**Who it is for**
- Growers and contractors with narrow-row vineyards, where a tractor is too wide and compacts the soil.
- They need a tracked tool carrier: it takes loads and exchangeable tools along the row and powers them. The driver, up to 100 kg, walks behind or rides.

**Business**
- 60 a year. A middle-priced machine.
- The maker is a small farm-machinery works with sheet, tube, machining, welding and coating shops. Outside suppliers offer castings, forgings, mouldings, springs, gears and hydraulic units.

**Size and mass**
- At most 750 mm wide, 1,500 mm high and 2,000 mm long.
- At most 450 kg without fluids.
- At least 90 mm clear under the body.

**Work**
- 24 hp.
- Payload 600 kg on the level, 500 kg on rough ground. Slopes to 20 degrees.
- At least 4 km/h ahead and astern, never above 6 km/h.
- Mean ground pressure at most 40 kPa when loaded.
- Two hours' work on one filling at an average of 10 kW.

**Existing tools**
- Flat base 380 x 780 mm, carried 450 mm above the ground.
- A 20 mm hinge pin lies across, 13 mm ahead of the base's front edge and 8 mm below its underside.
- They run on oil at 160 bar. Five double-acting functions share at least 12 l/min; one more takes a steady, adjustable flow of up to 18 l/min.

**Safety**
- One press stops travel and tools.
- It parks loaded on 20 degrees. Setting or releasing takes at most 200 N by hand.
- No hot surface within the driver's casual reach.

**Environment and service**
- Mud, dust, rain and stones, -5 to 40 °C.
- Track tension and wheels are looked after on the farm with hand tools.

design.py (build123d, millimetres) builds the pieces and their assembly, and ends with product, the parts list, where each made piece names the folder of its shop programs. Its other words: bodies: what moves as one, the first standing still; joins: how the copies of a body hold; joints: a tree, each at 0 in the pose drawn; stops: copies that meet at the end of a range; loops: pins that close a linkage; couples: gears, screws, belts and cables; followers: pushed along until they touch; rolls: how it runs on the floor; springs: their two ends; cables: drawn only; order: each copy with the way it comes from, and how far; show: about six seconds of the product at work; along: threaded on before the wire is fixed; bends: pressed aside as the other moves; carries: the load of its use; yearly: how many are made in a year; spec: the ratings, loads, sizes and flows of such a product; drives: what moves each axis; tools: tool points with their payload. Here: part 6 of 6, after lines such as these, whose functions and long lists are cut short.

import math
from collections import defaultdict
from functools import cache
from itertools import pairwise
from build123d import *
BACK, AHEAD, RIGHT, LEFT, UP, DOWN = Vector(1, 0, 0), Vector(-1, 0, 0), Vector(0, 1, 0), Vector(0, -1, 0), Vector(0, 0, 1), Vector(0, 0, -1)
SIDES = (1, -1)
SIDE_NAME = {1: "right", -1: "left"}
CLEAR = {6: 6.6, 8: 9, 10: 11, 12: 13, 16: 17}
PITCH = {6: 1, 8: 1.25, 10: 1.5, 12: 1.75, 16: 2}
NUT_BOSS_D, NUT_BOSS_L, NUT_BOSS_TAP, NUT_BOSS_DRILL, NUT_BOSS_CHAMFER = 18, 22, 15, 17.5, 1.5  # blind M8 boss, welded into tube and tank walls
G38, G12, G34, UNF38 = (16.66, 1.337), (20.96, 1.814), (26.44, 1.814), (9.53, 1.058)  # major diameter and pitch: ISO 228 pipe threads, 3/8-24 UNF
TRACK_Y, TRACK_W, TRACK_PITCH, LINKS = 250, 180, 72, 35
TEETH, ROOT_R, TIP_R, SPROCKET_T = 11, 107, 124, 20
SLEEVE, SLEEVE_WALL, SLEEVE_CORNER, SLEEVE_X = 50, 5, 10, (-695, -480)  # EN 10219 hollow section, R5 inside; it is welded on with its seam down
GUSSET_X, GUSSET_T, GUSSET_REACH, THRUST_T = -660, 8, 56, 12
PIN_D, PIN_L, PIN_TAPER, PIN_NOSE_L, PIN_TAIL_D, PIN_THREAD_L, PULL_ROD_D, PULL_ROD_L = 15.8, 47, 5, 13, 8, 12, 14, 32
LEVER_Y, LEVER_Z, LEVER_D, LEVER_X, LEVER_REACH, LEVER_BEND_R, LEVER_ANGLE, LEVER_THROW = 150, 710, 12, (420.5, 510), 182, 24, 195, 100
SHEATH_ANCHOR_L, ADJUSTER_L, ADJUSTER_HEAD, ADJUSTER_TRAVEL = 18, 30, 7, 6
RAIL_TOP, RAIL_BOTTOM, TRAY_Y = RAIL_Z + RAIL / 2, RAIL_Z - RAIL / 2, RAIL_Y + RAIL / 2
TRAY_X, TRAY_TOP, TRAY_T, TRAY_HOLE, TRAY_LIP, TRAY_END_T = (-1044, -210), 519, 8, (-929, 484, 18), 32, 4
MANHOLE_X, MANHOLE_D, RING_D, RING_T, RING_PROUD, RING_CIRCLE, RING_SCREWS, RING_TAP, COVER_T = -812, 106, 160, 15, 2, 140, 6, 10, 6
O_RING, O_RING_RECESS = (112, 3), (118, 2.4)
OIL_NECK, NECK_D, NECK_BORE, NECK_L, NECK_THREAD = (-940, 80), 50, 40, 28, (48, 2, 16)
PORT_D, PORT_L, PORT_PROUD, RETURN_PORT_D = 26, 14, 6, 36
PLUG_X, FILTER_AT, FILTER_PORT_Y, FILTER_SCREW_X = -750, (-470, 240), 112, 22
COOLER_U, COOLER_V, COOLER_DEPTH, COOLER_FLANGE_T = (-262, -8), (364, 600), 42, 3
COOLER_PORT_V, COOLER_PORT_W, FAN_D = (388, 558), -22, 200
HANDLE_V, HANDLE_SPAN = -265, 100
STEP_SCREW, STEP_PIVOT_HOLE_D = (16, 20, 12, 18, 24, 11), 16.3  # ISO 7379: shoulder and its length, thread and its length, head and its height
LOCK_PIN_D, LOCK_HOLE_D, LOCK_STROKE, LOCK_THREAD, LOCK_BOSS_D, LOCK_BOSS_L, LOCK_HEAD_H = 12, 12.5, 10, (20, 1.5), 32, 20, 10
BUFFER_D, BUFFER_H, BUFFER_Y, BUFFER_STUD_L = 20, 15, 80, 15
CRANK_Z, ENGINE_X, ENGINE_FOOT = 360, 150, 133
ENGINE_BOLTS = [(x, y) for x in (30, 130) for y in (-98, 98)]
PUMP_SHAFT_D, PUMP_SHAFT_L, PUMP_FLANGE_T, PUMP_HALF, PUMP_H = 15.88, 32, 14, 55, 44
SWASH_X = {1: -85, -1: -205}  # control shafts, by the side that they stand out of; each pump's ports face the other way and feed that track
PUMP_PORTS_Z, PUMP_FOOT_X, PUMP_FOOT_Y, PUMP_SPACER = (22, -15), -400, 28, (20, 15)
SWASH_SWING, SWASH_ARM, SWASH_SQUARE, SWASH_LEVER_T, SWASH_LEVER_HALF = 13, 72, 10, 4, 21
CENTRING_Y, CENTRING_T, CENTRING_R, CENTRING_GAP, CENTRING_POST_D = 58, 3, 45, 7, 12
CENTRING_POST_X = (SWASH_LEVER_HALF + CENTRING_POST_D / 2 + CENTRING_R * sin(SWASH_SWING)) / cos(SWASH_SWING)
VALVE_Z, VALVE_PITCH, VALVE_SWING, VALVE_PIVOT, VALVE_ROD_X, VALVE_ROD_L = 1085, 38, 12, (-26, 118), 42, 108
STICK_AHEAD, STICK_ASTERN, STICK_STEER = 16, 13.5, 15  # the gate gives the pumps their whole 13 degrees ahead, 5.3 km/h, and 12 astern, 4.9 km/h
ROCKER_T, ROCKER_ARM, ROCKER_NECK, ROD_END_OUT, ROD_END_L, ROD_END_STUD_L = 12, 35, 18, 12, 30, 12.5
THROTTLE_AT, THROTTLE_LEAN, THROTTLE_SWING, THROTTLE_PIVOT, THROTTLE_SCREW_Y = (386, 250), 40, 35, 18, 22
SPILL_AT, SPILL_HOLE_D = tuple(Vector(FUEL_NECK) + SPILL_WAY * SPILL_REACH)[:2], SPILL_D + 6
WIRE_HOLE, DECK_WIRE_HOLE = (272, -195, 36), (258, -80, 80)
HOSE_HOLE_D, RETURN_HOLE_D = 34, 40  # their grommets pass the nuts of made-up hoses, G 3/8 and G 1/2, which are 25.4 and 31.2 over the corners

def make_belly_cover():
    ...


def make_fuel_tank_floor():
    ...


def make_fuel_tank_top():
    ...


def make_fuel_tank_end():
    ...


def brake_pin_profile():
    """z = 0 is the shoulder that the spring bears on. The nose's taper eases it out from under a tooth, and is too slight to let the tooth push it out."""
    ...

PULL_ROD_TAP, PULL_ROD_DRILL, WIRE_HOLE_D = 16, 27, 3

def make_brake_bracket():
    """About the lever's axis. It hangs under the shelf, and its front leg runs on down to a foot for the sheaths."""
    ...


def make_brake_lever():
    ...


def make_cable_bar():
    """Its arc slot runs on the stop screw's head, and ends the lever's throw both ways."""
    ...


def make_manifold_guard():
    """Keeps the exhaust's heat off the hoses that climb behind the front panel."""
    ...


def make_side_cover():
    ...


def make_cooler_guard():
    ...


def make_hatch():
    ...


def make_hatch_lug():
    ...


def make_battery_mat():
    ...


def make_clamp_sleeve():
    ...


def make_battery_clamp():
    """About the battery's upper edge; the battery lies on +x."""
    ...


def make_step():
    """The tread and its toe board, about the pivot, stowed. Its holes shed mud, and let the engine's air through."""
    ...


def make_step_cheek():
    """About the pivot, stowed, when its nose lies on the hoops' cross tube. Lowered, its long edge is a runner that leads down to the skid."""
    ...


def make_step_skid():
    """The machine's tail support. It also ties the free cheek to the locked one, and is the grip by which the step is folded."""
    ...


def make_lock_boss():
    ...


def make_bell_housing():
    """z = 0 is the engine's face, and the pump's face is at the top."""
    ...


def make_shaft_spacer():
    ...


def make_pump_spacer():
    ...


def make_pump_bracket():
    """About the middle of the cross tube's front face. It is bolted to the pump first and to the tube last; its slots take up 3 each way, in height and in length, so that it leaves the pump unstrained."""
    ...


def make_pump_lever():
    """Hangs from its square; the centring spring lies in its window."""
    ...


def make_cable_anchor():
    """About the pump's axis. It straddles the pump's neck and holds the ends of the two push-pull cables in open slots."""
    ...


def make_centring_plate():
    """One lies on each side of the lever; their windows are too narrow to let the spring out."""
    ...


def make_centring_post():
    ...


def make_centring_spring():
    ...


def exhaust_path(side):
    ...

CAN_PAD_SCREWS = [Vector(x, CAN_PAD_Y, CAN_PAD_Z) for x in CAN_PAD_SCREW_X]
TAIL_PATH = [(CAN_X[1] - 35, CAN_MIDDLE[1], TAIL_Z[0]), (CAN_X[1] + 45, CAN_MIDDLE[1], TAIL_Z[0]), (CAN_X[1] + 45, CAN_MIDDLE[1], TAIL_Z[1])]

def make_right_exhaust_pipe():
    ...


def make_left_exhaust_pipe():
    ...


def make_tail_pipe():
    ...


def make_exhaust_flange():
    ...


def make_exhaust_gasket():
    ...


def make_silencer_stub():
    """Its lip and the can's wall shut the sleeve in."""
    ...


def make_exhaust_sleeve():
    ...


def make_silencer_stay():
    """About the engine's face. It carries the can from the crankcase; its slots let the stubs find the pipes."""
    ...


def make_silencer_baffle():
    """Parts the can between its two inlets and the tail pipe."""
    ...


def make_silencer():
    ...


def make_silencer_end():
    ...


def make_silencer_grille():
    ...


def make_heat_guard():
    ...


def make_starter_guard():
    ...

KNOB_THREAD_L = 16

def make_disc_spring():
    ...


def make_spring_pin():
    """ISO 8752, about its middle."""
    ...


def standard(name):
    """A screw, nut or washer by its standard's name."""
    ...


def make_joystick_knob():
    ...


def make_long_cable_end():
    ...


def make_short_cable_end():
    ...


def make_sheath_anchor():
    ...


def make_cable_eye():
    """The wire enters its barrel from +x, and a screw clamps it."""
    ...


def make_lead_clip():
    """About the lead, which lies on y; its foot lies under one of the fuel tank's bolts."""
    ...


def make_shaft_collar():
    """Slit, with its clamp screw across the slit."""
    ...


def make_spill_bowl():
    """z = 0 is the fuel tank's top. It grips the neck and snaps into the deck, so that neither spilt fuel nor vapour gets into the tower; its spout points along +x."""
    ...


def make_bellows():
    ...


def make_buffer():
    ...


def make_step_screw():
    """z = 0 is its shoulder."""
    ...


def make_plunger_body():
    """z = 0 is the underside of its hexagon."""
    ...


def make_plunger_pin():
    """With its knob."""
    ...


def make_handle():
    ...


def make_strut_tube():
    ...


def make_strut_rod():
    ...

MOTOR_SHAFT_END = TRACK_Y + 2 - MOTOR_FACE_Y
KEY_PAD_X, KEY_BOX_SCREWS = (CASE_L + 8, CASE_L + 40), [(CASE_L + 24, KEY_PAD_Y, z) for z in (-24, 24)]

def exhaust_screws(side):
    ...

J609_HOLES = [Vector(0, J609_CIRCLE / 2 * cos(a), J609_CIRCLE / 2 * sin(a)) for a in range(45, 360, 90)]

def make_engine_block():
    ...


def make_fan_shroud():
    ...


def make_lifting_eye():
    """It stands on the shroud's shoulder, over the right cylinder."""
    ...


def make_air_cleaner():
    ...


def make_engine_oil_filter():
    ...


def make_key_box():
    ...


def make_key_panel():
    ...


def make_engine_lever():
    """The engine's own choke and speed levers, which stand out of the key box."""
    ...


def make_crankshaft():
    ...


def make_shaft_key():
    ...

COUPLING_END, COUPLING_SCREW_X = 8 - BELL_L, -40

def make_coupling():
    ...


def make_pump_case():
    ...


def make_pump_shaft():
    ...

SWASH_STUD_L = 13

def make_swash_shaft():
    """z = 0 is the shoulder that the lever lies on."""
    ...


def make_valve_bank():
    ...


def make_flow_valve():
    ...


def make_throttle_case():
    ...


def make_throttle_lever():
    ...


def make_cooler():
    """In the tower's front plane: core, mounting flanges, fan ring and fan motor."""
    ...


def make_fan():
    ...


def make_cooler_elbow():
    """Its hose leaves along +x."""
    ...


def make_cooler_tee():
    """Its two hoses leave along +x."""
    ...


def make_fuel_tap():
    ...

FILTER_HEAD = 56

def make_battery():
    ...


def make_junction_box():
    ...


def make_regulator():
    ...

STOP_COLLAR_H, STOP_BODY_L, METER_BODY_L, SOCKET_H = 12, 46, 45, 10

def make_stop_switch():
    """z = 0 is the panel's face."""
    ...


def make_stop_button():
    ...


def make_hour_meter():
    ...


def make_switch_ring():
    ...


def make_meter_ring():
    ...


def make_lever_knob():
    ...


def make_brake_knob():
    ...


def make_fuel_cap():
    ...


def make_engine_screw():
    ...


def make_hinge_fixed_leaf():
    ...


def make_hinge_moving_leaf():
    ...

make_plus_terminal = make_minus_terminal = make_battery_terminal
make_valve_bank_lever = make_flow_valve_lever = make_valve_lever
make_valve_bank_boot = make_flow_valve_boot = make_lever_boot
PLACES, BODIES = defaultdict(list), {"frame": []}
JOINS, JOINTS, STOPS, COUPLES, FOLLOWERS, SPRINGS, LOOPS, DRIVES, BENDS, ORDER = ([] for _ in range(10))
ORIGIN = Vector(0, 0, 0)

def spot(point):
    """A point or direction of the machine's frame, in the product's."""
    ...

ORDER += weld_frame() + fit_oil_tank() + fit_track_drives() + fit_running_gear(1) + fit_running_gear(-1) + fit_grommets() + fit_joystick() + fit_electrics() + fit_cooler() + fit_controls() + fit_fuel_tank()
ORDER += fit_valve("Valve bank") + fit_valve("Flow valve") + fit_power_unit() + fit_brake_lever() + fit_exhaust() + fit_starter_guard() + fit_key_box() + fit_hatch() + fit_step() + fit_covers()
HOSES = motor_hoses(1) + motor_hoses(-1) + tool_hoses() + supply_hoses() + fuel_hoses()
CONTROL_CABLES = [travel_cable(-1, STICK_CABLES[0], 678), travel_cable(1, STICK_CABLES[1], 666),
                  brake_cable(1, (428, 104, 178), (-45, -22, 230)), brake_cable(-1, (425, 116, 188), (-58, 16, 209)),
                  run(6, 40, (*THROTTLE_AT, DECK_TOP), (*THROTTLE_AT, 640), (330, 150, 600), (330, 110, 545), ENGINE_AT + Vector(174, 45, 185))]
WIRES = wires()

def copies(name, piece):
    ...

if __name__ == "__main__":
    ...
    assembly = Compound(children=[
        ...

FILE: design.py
        *copies("Bellows", make_bellows()),  # Bellows
        *copies("Button screw M6x20", standard("ISO7380 M6x20")),  # Button screw M6x20
        *copies("Locknut M6", standard("ISO7040 M6")),  # Locknut M6
        *copies("Joystick knob", make_joystick_knob()),  # Joystick knob
        *copies("Brake bracket", make_brake_bracket()),  # Brake bracket
        *copies("Brake lever", make_brake_lever()),  # Brake lever
        *copies("Cable bar", make_cable_bar()),  # Cable bar
        *copies("Sheath anchor", make_sheath_anchor()),  # Sheath anchor
        *copies("Long cable end", make_long_cable_end()),  # Long cable end
        *copies("Short cable end", make_short_cable_end()),  # Short cable end
        *copies("Cap screw M6x16", standard("ISO4762 M6x16")),  # Cap screw M6x16
        *copies("Locknut M8", standard("ISO7040 M8")),  # Locknut M8
        *copies("Shaft collar", make_shaft_collar()),  # Shaft collar
        *copies("Spring pin", make_spring_pin()),  # Spring pin
        *copies("Cable eye", make_cable_eye()),  # Cable eye
        *copies("Brake knob", make_brake_knob()),  # Brake knob
        *copies("Battery mat", make_battery_mat()),  # Battery mat
        *copies("Battery", make_battery()),  # Battery
        *copies("Clamp sleeve", make_clamp_sleeve()),  # Clamp sleeve
        *copies("Battery clamp", make_battery_clamp()),  # Battery clamp
        *copies("Bolt M6x150", standard("ISO4017 M6x150")),  # Bolt M6x150
        *copies("Minus terminal", make_minus_terminal()),  # Minus terminal
        *copies("Plus terminal", make_plus_terminal()),  # Plus terminal
        *copies("Junction box", make_junction_box()),  # Junction box
        *copies("Regulator", make_regulator()),  # Regulator
        *copies("Button screw M6x16", standard("ISO7380 M6x16")),  # Button screw M6x16
        *copies("Cooler", make_cooler()),  # Cooler
        *copies("Fan", make_fan()),  # Fan
        *copies("Cooler tee", make_cooler_tee()),  # Cooler tee
        *copies("Cooler elbow", make_cooler_elbow()),  # Cooler elbow
        *copies("Cooler guard", make_cooler_guard()),  # Cooler guard
        *copies("Bolt M8x16", standard("ISO4017 M8x16")),  # Bolt M8x16
        *copies("Manifold guard", make_manifold_guard()),  # Manifold guard
        *copies("Throttle case", make_throttle_case()),  # Throttle case
        *copies("Throttle lever", make_throttle_lever()),  # Throttle lever
        *copies("Stop switch", make_stop_switch()),  # Stop switch
        *copies("Stop button", make_stop_button()),  # Stop button
        *copies("Hour meter", make_hour_meter()),  # Hour meter
        *copies("Meter ring", make_meter_ring()),  # Meter ring
        *copies("Switch ring", make_switch_ring()),  # Switch ring
        *copies("Fuel tank floor", make_fuel_tank_floor()),  # Fuel tank floor
        *copies("Fuel tank top", make_fuel_tank_top()),  # Fuel tank top
        *copies("Fuel tank end", make_fuel_tank_end()),  # Fuel tank end
        *copies("Lead clip", make_lead_clip()),  # Lead clip
        *copies("Fuel tap", make_fuel_tap()),  # Fuel tap
        *copies("Spill bowl", make_spill_bowl()),  # Spill bowl
        *copies("Fuel cap", make_fuel_cap()),  # Fuel cap
        *copies("Valve bank", make_valve_bank()),  # Valve bank
        *copies("Valve bank lever", make_valve_bank_lever()),  # Valve bank lever
        *copies("Valve bank boot", make_valve_bank_boot()),  # Valve bank boot
        *copies("Lever knob", make_lever_knob()),  # Lever knob
        *copies("Cap screw M8x30", standard("ISO4762 M8x30")),  # Cap screw M8x30
        *copies("Flow valve", make_flow_valve()),  # Flow valve
        *copies("Flow valve lever", make_flow_valve_lever()),  # Flow valve lever
        *copies("Flow valve boot", make_flow_valve_boot()),  # Flow valve boot
        *copies("Engine block", make_engine_block()),  # Engine block
        *copies("Fan shroud", make_fan_shroud()),  # Fan shroud
        *copies("Lifting eye", make_lifting_eye()),  # Lifting eye
        *copies("Air cleaner", make_air_cleaner()),  # Air cleaner
        *copies("Engine oil filter", make_engine_oil_filter()),  # Engine oil filter
        *copies("Crankshaft", make_crankshaft()),  # Crankshaft
        *copies("Shaft spacer", make_shaft_spacer()),  # Shaft spacer
        *copies("Shaft key", make_shaft_key()),  # Shaft key
        *copies("Coupling", make_coupling()),  # Coupling
        *copies("Set screw M8x10", standard("ISO4026 M8x10")),  # Set screw M8x10
        *copies("Bell housing", make_bell_housing()),  # Bell housing
        *copies("Engine screw", make_engine_screw()),  # Engine screw
        *copies("Pump case", make_pump_case()),  # Pump case
        *copies("Pump shaft", make_pump_shaft()),  # Pump shaft
        *copies("Swash shaft", make_swash_shaft()),  # Swash shaft
        *copies("Cap screw M10x30", standard("ISO4762 M10x30")),  # Cap screw M10x30
        *copies("Cable anchor", make_cable_anchor()),  # Cable anchor
        *copies("Cap screw M10x35", standard("ISO4762 M10x35")),  # Cap screw M10x35
        *copies("Pump lever", make_pump_lever()),  # Pump lever
        *copies("Centring spring", make_centring_spring()),  # Centring spring
        *copies("Centring post", make_centring_post()),  # Centring post
        *copies("Centring plate", make_centring_plate()),  # Centring plate
        *copies("Cap screw M6x25", standard("ISO4762 M6x25")),  # Cap screw M6x25
        *copies("Bolt M10x50", standard("ISO4017 M10x50")),  # Bolt M10x50
        *copies("Pump bracket", make_pump_bracket()),  # Pump bracket
        *copies("Pump spacer", make_pump_spacer()),  # Pump spacer
        *copies("Bolt M10x35", standard("ISO4017 M10x35")),  # Bolt M10x35
        *copies("Key box", make_key_box()),  # Key box
        *copies("Key panel", make_key_panel()),  # Key panel
        *copies("Engine lever", make_engine_lever()),  # Engine lever
        *copies("Button screw M6x10", standard("ISO7380 M6x10")),  # Button screw M6x10
        *copies("Silencer", make_silencer()),  # Silencer
        *copies("Silencer end", make_silencer_end()),  # Silencer end
        *copies("Silencer baffle", make_silencer_baffle()),  # Silencer baffle
        *copies("Silencer stub", make_silencer_stub()),  # Silencer stub
        *copies("Silencer stay", make_silencer_stay()),  # Silencer stay
        *copies("Exhaust sleeve", make_exhaust_sleeve()),  # Exhaust sleeve
        *copies("Tail pipe", make_tail_pipe()),  # Tail pipe
        *copies("Left exhaust pipe", make_left_exhaust_pipe()),  # Left exhaust pipe
        *copies("Exhaust flange", make_exhaust_flange()),  # Exhaust flange
        *copies("Right exhaust pipe", make_right_exhaust_pipe()),  # Right exhaust pipe
        *copies("Nut M6", standard("ISO4032 M6")),  # Nut M6
        *copies("Exhaust gasket", make_exhaust_gasket()),  # Exhaust gasket
        *copies("Wave washer M8", standard("DIN137 M8")),  # Wave washer M8
        *copies("Cap screw M8x20", standard("ISO4762 M8x20")),  # Cap screw M8x20
        *copies("Silencer grille", make_silencer_grille()),  # Silencer grille
        *copies("Heat guard", make_heat_guard()),  # Heat guard
        *copies("Wave washer M6", standard("DIN137 M6")),  # Wave washer M6
        *copies("Bolt M6x12", standard("ISO4017 M6x12")),  # Bolt M6x12
        *copies("Starter guard", make_starter_guard()),  # Starter guard
        *copies("Hatch", make_hatch()),  # Hatch
        *copies("Hatch lug", make_hatch_lug()),  # Hatch lug
        *copies("Handle", make_handle()),  # Handle
        *copies("Hinge fixed leaf", make_hinge_fixed_leaf()),  # Hinge fixed leaf
        *copies("Hinge moving leaf", make_hinge_moving_leaf()),  # Hinge moving leaf
        *copies("Strut tube", make_strut_tube()),  # Strut tube
        *copies("Strut rod", make_strut_rod()),  # Strut rod
        *copies("Bolt M6x20", standard("ISO4017 M6x20")),  # Bolt M6x20
        *copies("Step", make_step()),  # Step
        *copies("Step skid", make_step_skid()),  # Step skid
        *copies("Step cheek", make_step_cheek()),  # Step cheek
        *copies("Lock boss", make_lock_boss()),  # Lock boss
        *copies("Step screw", make_step_screw()),  # Step screw
        *copies("Plunger body", make_plunger_body()),  # Plunger body
        *copies("Plunger pin", make_plunger_pin()),  # Plunger pin
        *copies("Buffer", make_buffer()),  # Buffer
        *copies("Nylon washer M16", standard("NYLON M16")),  # Nylon washer M16
        *copies("Disc spring", make_disc_spring()),  # Disc spring
        *copies("Bolt M12x30", standard("ISO4017 M12x30")),  # Bolt M12x30
        *copies("Belly cover", make_belly_cover()),  # Belly cover
        *copies("Side cover", make_side_cover()),  # Side cover
        *copies("Button screw M8x12", standard("ISO7380 M8x12")),  # Button screw M8x12
    ])

PAINT, BLACK, ZINC = "#e4e6df paint", "#1c1e21 paint", "zinc steel"
S235, S355, C45 = "mild steel S235", "structural steel S355", "steel C45"
STANDARDS = {"Bolt": "ISO4017", "Cap screw": "ISO4762", "Button screw": "ISO7380", "Set screw": "ISO4026", "Nut": "ISO4032", "Locknut": "ISO7040", "Washer": "ISO7089",
             "Nylon washer": "NYLON", "Wave washer": "DIN137", "Thin nut": "ISO4035"}


def made(material, finish, *names, **more):
    return {name: {"folder": name.lower().replace(" ", "_"), "material": material, "finish": finish, **more} for name in names}


def bought(what, material, finish, grams, **more):
    return {"bought": what, "material": material, "finish": finish, "grams": grams, **more}


def thread(male, size, start, way, length):
    d, pitch = size[:2] if isinstance(size, tuple) else (size, PITCH[size])
    return {"male": male, "d": d, "pitch": pitch, "from": list(Vector(start)), "to": list(Vector(start) + way * length)}


def male(size, length, start=ORIGIN, way=DOWN):
    return [thread(True, size, start, way, length)]


def female(size, length, starts=(ORIGIN,), way=UP):
    return [thread(False, size, start, way, length) for start in starts]


KEY_SWITCH = "control box for the engine, with key switch 12 V 30 A"
ENGINE = "air-cooled V-twin petrol motor, 688 cm3, 16.5 kW at 3,600 rpm, 12 V electric start, 20 A charging coil"
PUMPS = "pump group: tandem variable piston pump 2 x 8 cm3, 200 bar, with charge pump and gear pumps of 6 and 4 cm3"
MOTOR = "orbital hydraulic motor 250 cm3, SAE A flange, reinforced 32 mm shaft with six splines, 700 N m"
COOLER = "oil cooler with fan motor 12 V 80 W and temperature switch"
BANK, FLOW_VALVE = "five-section spool valve, 180 bar, spring-centred, with priority flow divider", "single spool valve with flow regulator, 180 bar, spring-centred"
THROTTLE, STOP, HINGE, STRUT = "throttle control with friction lever", "emergency stop switch, 22 mm, twist release, one break and one make contact, 10 A", "continuous hinge 400 x 50 x 2", "gas strut 15/6, 200 N"
PLUNGER = "index plunger M20 x 1.5, with a hardened 12 mm pin and 10 of stroke, 30 kN"
LEVER_THREAD = male(8, KNOB_THREAD_L, (-VALVE_ROD_X, 0, VALVE_ROD_L))

PIECES = {
    **made(S235, PAINT, "Front cross tube", "Middle cross tube", "Rear cross tube", "Engine cradle", "Rail", "Front beam", "Beam cap", "Tool bar", "Tool eye",
           "Tray side", "Tray end", "Right tool anchor", "Left tool anchor", "Anchor gusset", "Belly cover", "Frame end", "Right motor plate", "Left motor plate", "Motor rib", "Sleeve gusset",
           "Roller flange", "Bogie roller flange", "Bogie plate", "Right hoop", "Left hoop", "Handrail", "Hand rest", "Rest post", "Front panel", "Shelf", "Deck",
           "Valve plate", "Console", "Console face", "Upper cover rail", "Lower cover rail", "Side cover", "Hatch", "Hatch lug", "Shelf lug", "Battery tray",
           "Tank side", "Tank nose", "Tank lid", "Tank ring", "Tank flange", "Pump bracket", "Brake cable stay"),
    **made(S235, PAINT, "Thrust plate", threads=female(12, THRUST_T, [(0, SLEEVE / 2, 0)])),
    **made(S235, PAINT, "Threaded boss", threads=female(8, NUT_BOSS_TAP, way=DOWN)),
    **made(S235, PAINT, "Tank port", threads=female(G38, PORT_L, way=DOWN)),
    **made(S235, PAINT, "Return port", threads=female(G34, PORT_L, way=DOWN)),
    **made(S355, PAINT, "Filler neck", threads=male(NECK_THREAD, NECK_THREAD[2], (0, 0, NECK_L))),
    **made(S355, PAINT, "Bearing boss", "Brake guide", "Roller hub", "Bogie roller hub", "Bogie tube", "Right hull side", "Left hull side", "Track frame",
           "Fork sleeve", "Frame gusset", "Slide plate", "Fork arm"),
    **made("wear steel 450 HB", PAINT, "Sprocket"),
    **made("alloy steel 42CrMo4", PAINT, "Sprocket hub", "Fork stem"),
    **made(S355, ZINC, "Joystick lever", "Brake lever"),
    **made(S235, "steel", "Silencer baffle", "Tank baffle"),
    **made(S235, BLACK, "Fuel tank floor", "Fuel tank top", "Fuel tank end"),
    **made(S355, BLACK, "Step cheek", "Brake bracket"),
    **made(S355, BLACK, "Lock boss", threads=female(LOCK_THREAD, LOCK_BOSS_L, way=DOWN)),
    **made("ductile iron", PAINT, "Idler"),
    **made(S235, BLACK, "Cooler guard", "Starter guard", "Silencer grille", "Step", "Step skid", "Manifold guard", "Silencer", "Silencer end", "Right exhaust pipe", "Left exhaust pipe", "Tail pipe", "Exhaust flange",
           "Silencer stub", "Silencer stay"),
    **made(S235, ZINC, "Cover disc", "End washer", "Locking strip", "Battery clamp", "Clamp sleeve", "Cable bar", "Joystick bracket", "Joystick pivot", "Joystick rocker",
           "Joystick plate", "Pump lever", "Centring plate", "Centring post", "Pump spacer", "Shaft spacer", "Cable anchor", "Tank shim"),
    **made(C45, ZINC, "Roller axle", "Bogie roller axle", "Idler axle", "Bogie pin", "Pivot sleeve"),
    **made(C45, ZINC, "Brake pin", threads=male(8, PIN_THREAD_L + 3, (0, 0, brake_pin_profile()[0][1]), UP)),
    **made(S235, ZINC, "Brake pull rod", threads=female(8, PULL_ROD_TAP, way=DOWN)),
    **made("stainless steel 304", "stainless steel", "Brake spring", "Centring spring", "Heat guard"),

    **made("aluminium A356", "aluminium", "Bell housing"),
    **made("rubber", "black rubber", "Battery mat"),

    "Track": bought("rubber track 180 x 72 x 35 with steel cores and cords", "rubber NR", "#232426 rubber", 27000),
    "Motor case": bought(MOTOR, "cast iron", PAINT, 7600),
    "Motor shaft": bought(MOTOR, "steel", "steel", 620, threads=female(8, 20, [(0, 0, MOTOR_SHAFT_END)], DOWN)),
    "Engine block": bought(ENGINE, "aluminium", "aluminium", 38700, threads=female(UNF38, 20, J609_HOLES, BACK) + female(10, 45, [(x, y, -ENGINE_FOOT) for x, y in ENGINE_BOLTS])
                           + female(8, 18, exhaust_screws(1) + exhaust_screws(-1), BACK) + female(8, 18, CAN_PAD_SCREWS, RIGHT)),
    "Fan shroud": bought(ENGINE, "steel", "#c4161c paint", 2400, threads=female(6, 12, KEY_BOX_SCREWS, LEFT)),
    "Lifting eye": bought(ENGINE, "steel", "blackened steel", 55),
    "Air cleaner": bought(ENGINE, "PP", "black plastic", 1200),
    "Key box": bought(KEY_SWITCH, "steel", BLACK, 600),
    "Key panel": bought(KEY_SWITCH, "PP", "#c4161c plastic", 150),
    "Engine lever": bought(KEY_SWITCH, "steel", ZINC, 20),
    "Engine oil filter": bought(ENGINE, "steel", "#1f5fc4 paint", 250),
    "Crankshaft": bought(ENGINE, "steel", "steel", 720),
    "Shaft key": bought("square key 1/4 x 1/4 x 2 1/4 inch", "steel", "steel", 18),
    "Coupling": bought("pump drive coupling, 1 1/8 inch keyed to 5/8 inch 9 splines", "steel", "blackened steel", 1300, threads=female(8, 11, [(COUPLING_SCREW_X, 0, -26)])),
    "Engine screw": bought("socket cap screw 3/8-24 UNF x 1", "steel", ZINC, 24, threads=male(UNF38, 25.4)),
    "Pump case": bought(PUMPS, "aluminium", PAINT, 17300, threads=female(10, 18, [(PUMP_FOOT_X, s * PUMP_FOOT_Y, -PUMP_H) for s in SIDES])
                        + [t for s in SIDES for t in female(6, 15, [(SWASH_X[s] + way * CENTRING_POST_X, s * CENTRING_Y, -CENTRING_R) for way in SIDES], LEFT * s)]),
    "Pump shaft": bought(PUMPS, "steel", "steel", 105),
    "Swash shaft": bought(PUMPS, "steel", "steel", 42, threads=male(8, SWASH_STUD_L, (0, 0, SWASH_LEVER_T), UP)),
    "Valve bank": bought(BANK, "cast iron", "#d5d9d6 paint", 11000),
    "Valve bank lever": bought(BANK, "steel", "#c9b877 steel", 70, threads=LEVER_THREAD),
    "Valve bank boot": bought(BANK, "rubber NBR", "black rubber", 5),
    "Flow valve": bought(FLOW_VALVE, "cast iron", "#d5d9d6 paint", 4200),
    "Flow valve lever": bought(FLOW_VALVE, "steel", ZINC, 70, threads=LEVER_THREAD),
    "Flow valve boot": bought(FLOW_VALVE, "rubber NBR", "black rubber", 5),
    "Lever knob": bought("tapered knob with M8 brass insert", "bakelite", "black plastic", 22, threads=female(8, KNOB_THREAD_L + 3)),
    "Joystick knob": bought("tapered knob with M10 brass insert", "bakelite", "black plastic", 30, threads=female(10, KNOB_THREAD_L + 3)),
    "Brake knob": bought("tapered knob with M12 brass insert", "bakelite", "black plastic", 16, threads=female(12, KNOB_THREAD_L + 3)),
    "Cooler": bought(COOLER, "aluminium", "#2a3036 paint", 4200, threads=female(G12, 16, [(COOLER_U[1], v, COOLER_PORT_W) for v in COOLER_PORT_V], AHEAD)),
    "Fan": bought(COOLER, "PA6-GF30", "black plastic", 250),
    "Cooler elbow": bought("swept hose elbow G 1/2", "steel", ZINC, 260, threads=male(G12, 12)),
    "Cooler tee": bought("hose tee G 1/2 to 2 x G 3/8", "steel", ZINC, 240, threads=male(G12, 12)),
    "Hose adapter": bought("hose adapter G 3/8 with bonded seal", "steel", ZINC, 70, threads=male(G38, 12)),
    "Return adapter": bought("hose adapter G 3/4 to G 1/2 with bonded seal", "steel", ZINC, 130, threads=male(G34, 12)),
    "Drain plug": bought("plug G 3/8 with bonded seal", "steel", ZINC, 35, threads=male(G38, 10)),
    "Fuel tap": bought("fuel tap G 3/8", "brass", "brass", 90, threads=male(G38, 12)),
    "Suction elbow": bought("compact bulkhead elbow G 3/4 with bonded seal, hose tail and clamp", "steel", ZINC, 280, threads=male(G34, COVER_T + 16)),
    "Suction strainer": bought("suction strainer G 3/4, 125 micron, on its drop pipe", "steel", "stainless steel", 480, threads=female(G34, 20, way=DOWN)),
    "Filter head": bought("spin-on filter head G 3/4", "aluminium", "aluminium", 450, threads=female(8, 14, [(way * FILTER_SCREW_X, 0, 0) for way in SIDES]) + male(G34, 14, (0, 0, FILTER_HEAD), UP)),
    "Spin on filter": bought("spin-on oil filter G 3/4, 10 micron", "steel", "white paint", 550, threads=female(G34, 18)),
    "Oil cap": bought("breather cap M48 x 2 with dipstick", "PA6", "black plastic", 55, threads=female(NECK_THREAD, NECK_THREAD[2] - 2, way=DOWN)),
    "Fuel cap": bought("vented fuel cap M48 x 2 with float gauge", "PA6", "black plastic", 110, threads=female(NECK_THREAD, NECK_THREAD[2] - 2, way=DOWN)),
    "O-ring": {"bought": f"ORING {O_RING[0]}x{O_RING[1]}", "material": "rubber NBR"},
    "Wheel bearing outer": bought("ball bearing 6204-2RS C3, 20 x 47 x 14", "bearing steel 100Cr6", "steel", 70),
    "Wheel bearing inner": bought("ball bearing 6204-2RS C3, 20 x 47 x 14", "bearing steel 100Cr6", "steel", 36),
    "Sprocket bearing outer": bought("ball bearing 6008-2RS, 40 x 68 x 15", "bearing steel 100Cr6", "steel", 125),
    "Sprocket bearing inner": bought("ball bearing 6008-2RS, 40 x 68 x 15", "bearing steel 100Cr6", "steel", 65),
    "Wheel circlip": bought("circlip DIN 472 47 x 1.75", "spring steel", "blackened steel", 7, flexible=True),
    "Sprocket circlip": bought("circlip DIN 472 68 x 2.5", "spring steel", "blackened steel", 18, flexible=True),
    "Lip seal": bought("shaft seal DIN 3760 20 x 47 x 7", "rubber NBR", "black rubber", 13),
    "Washer M16": bought("hardened washer 16.2 x 35 x 3, 300 HV", "steel", ZINC, 18),
    "Bogie bush": bought("oil-filled flanged bush 20 x 23 x 20", "sintered bronze", "bronze", 22),
    "Joystick bush": bought("flanged plain bush 10 x 12 x 7", "acetal (POM)", "black plastic", 1),
    "Pivot bush": bought("flanged plain bush 14 x 16 x 8", "acetal (POM)", "black plastic", 1),
    "Shoulder screw": bought("shoulder screw ISO 7379 10 x 16, M8", "steel", "blackened steel", 25, threads=male(8, 13)),
    "Shim pack": bought("shim rings DIN 988 10 x 16, of 1, 0.5 and 0.3", "steel", "steel", 2),
    "Rod end": bought("angle ball joint DIN 71802 M6", "steel", ZINC, 25, threads=male(6, ROD_END_STUD_L)),
    "Sheath anchor": bought("control cable bulkhead fitting M12", "steel", ZINC, 20, threads=male(12, SHEATH_ANCHOR_L)),
    "Long cable end": bought("bulkhead end M12 of a push-pull cable, with swivelling guide tube, 188 long", "steel", ZINC, 80, threads=male(12, SHEATH_ANCHOR_L)),
    "Short cable end": bought("bulkhead end M12 of a push-pull cable, with swivelling guide tube, 71 long", "steel", ZINC, 40, threads=male(12, SHEATH_ANCHOR_L)),
    "Cable adjuster": bought("control cable adjuster M12 x 30", "steel", ZINC, 25, threads=male(12, ADJUSTER_L)),
    "Cable eye": bought("wire eye 10 with screw clamp, for 2.5 mm wire", "steel", ZINC, 14),
    "Spring pin": bought("spring pin ISO 8752 4 x 30", "spring steel", "blackened steel", 2),
    "Pivot bolt": bought("hexagon bolt ISO 4014 M10 x 110, part threaded", "steel", ZINC, 78, threads=male(10, 26, (0, 0, -84))),
    "Exhaust gasket": bought("exhaust port gasket for the engine, graphite on steel", "steel", "grey paint", 8),
    "Exhaust sleeve": bought("exhaust joint sleeve 25 x 29 x 20, graphite on steel mesh", "steel", "grey paint", 9),
    "Lead clip": bought("rubber-lined cable clip 8 mm, M8", "steel", ZINC, 22),
    "Disc spring": bought("disc spring DIN 2093 31.5 x 16.3 x 0.8, 700 N", "spring steel", "blackened steel", 4),
    "Step screw": bought("shoulder screw ISO 7379 16 x 20, M12", "steel", "blackened steel", 82, threads=male(*STEP_SCREW[2:4])),
    "Plunger body": bought(PLUNGER, "steel", ZINC, 60, threads=male(LOCK_THREAD, LOCK_BOSS_L)),
    "Plunger pin": bought(PLUNGER, "steel", "black plastic", 45),
    "Plus terminal": bought("battery clamp with insulating cover, and a 30 A link fuse for its small lead", "brass", "#c4161c plastic", 45),
    "Minus terminal": bought("battery clamp with insulating cover", "brass", "black plastic", 35),
    "Shaft collar": bought("slit clamp collar 12 x 28 x 11", "steel", ZINC, 42),
    **{f"{kind} grommet": bought(f"grommet {d} x {d - 6} for 3 mm sheet", "rubber NBR", "black rubber", round(d / 12))
       for kind, d in (("Wire", WIRE_HOLE[2]), ("Console", DECK_WIRE_HOLE[2]), ("Hose", HOSE_HOLE_D), ("Return", RETURN_HOLE_D), ("Cable", CLEAR[12]), ("Drain", SPILL_HOLE_D))},
    "Spill bowl": bought("fuel filler spill bowl 50 / 84 with drain spout", "rubber NBR", "black rubber", 65),
    "Bellows": bought("lever bellows 12 / 48", "rubber CR", "black rubber", 25),
    "Throttle case": bought(THROTTLE, "steel", BLACK, 110),
    "Throttle lever": bought(THROTTLE, "steel", "black plastic", 45),
    "Stop switch": bought(STOP, "PA6", "#d5d9d6 plastic", 35, threads=male((22, 1.5), 18)),
    "Stop button": bought(STOP, "PA6", "#e0301e plastic", 15),
    "Switch ring": bought("ring nut M22 x 1.5", "PA6", "black plastic", 3, threads=female((22, 1.5), 6)),
    "Hour meter": bought("hour meter and tachometer, 52 mm, 12 V 0.1 W", "PA6", "black plastic", 90, threads=male((52, 1.5), METER_BODY_L)),
    "Meter ring": bought("ring nut M52 x 1.5", "PA6", "black plastic", 9, threads=female((52, 1.5), 8)),
    "Battery": bought("lead-acid starter battery 12 V 24 Ah", "PP", "#17181a plastic", 8200),
    "Junction box": bought("sealed fuse and relay box 12 V with keyed sockets: fuses 25, 25 and 15 A, fan relay 30 A", "PA6", "black plastic", 320),
    "Regulator": bought("voltage regulator and rectifier 12 V 20 A", "aluminium", "aluminium", 260),
    "Handle": bought("bow handle 100 with M6 brass inserts", "PA6", "black plastic", 40, threads=female(6, 14, [(way * HANDLE_SPAN / 2, 0, 0) for way in SIDES])),
    "Hinge fixed leaf": bought(HINGE, "stainless steel 304", "stainless steel", 220),
    "Hinge moving leaf": bought(HINGE, "stainless steel 304", "stainless steel", 190),
    "Strut tube": bought(STRUT, "steel", BLACK, 80),
    "Strut rod": bought(STRUT, "steel", "chrome", 40),
    "Buffer": bought("rubber buffer 20 x 15 with M6 stud", "rubber NR", "black rubber", 12, threads=male(6, BUFFER_STUD_L, way=UP)),
}
PIECES |= {name: {"bought": f"{STANDARDS[kind]} {size}", **({"finish": ZINC} if "screw" in kind else {})} for name in PLACES for kind, _, size in [name.rpartition(" ")] if kind in STANDARDS and name not in PIECES}

TURN = TEETH * TRACK_PITCH  # ground covered in one turn of the sprockets
STEER = 2 * 360 / TEETH  # two teeth, so that the brake pins find their gaps

product = {
    "name": "Tracked vineyard carrier, 24 hp",
    "yearly": 60,
    "pieces": {name: PIECES[name] for name in PLACES},
    "bodies": BODIES,
    "joins": JOINS,
    "joints": JOINTS,
    "stops": STOPS,
    "loops": LOOPS,
    "couples": COUPLES,
    "followers": FOLLOWERS,
    "springs": SPRINGS,
    "bends": BENDS,
    "drives": DRIVES,
    "tools": [{"on": "Rail-1", "at": spot((sum(TRAY_X) / 2, 0, RAIL_TOP)), "payload_kg": 600}],
    "carries": [{"on": ["Rail-1", "Rail-2"], "newtons": 5900}],
    "rolls": {"along": spot(AHEAD), "wheels": []},
    # Supply: one 12 V rail, from the 24 Ah battery and the engine's 20 A charging coil through the regulator; minus is on the engine's earth stud.
    # Starter motor, 150 A for seconds: 16 mm2 leads straight from the battery, behind the cylinders, switched by its solenoid.
    # Fuse box, fed by 4 mm2 through a 30 A link on the plus post: regulator, 20 A, through a 25 A fuse; fan motor, 7 A, through a 15 A fuse and the 30 A relay;
    # key box, through a 25 A fuse and 2.5 mm2 of the loom.
    # Key at start: the starter's solenoid, 25 A for a tenth of a second and then 9 A, by the lead from the key box's foot.
    # Key at run, through the stop button's break contact, 2 A: the fuel solenoid, the hour meter, and the fan relay's coil in series with the cooler's temperature switch.
    # The lead from the key box to the engine's socket carries the fuel solenoid's feed, the ignition's stop wire and the tachometer's pulse; the loom takes them on to the fuse box, the button and the meter.
    # The stop button, or the key at off, earths the ignition and drops the fuel solenoid and the fan, which stops the engine and with it both track drives.
    # The track motors are fed by hoses, and the pumps and brake pins are worked by control cables.
    "cables": HOSES + CONTROL_CABLES + WIRES,
    "order": ORDER,
    "show": [
        {"move": {"step lock": LOCK_STROKE}, "seconds": 0.2},
        {"move": {"throttle": THROTTLE_SWING, "step": 90, "crankshaft": 360, "fan": 360}, "seconds": 0.6},
        {"move": {"step lock": 0, "brake lever": LEVER_THROW}, "seconds": 0.5},
        {"move": {"joystick travel": STICK_AHEAD, "crankshaft": 720, "fan": 720}, "seconds": 0.3},
        {"move": {"roll": TURN, "right sprocket": 360, "left sprocket": 360, "right bogie": 4, "left bogie": -4, "crankshaft": 2160, "fan": 2160}, "seconds": 1.3, "steady": True},
        {"move": {"joystick travel": 0, "right bogie": 0, "left bogie": 0}, "seconds": 0.2},
        {"move": {"joystick steer": STICK_STEER, "right sprocket": 360 + STEER, "left sprocket": 360 - STEER}, "seconds": 0.6},
        {"move": {"joystick steer": 0, "valve bank lever 1": VALVE_SWING, "valve bank lever 4": -VALVE_SWING, "flow valve lever": VALVE_SWING}, "seconds": 0.6},
        {"move": {"joystick travel": -STICK_ASTERN, "valve bank lever 1": 0, "valve bank lever 4": 0, "flow valve lever": 0}, "seconds": 0.3},
        {"move": {"roll": 0, "right sprocket": STEER, "left sprocket": -STEER, "crankshaft": 3600, "fan": 3600}, "seconds": 1.5, "steady": True},
        {"move": {"joystick travel": 0, "throttle": 0}, "seconds": 0.2},
        {"move": {"brake lever": 0}, "seconds": 0.5},
    ],
    "spec": {"size": [680, None, 1346], "grams": 405000, "volts": 12, "loads": [{"joint": "step", "newtons": 1000}],
             "work": [{"drive": "joystick travel", "by": "hand", "out": f"{side} pump lever", "travel": 25} for side in SIDE_NAME.values()],
             "flows": [{"of": "exhaust gas", "bar": 0.1, "in": spot(Vector(exhaust_path(s)[0]) + AHEAD * 5), "out": spot(Vector(TAIL_PATH[-1]) + UP * 5), "bore": 6} for s in SIDES]},
}
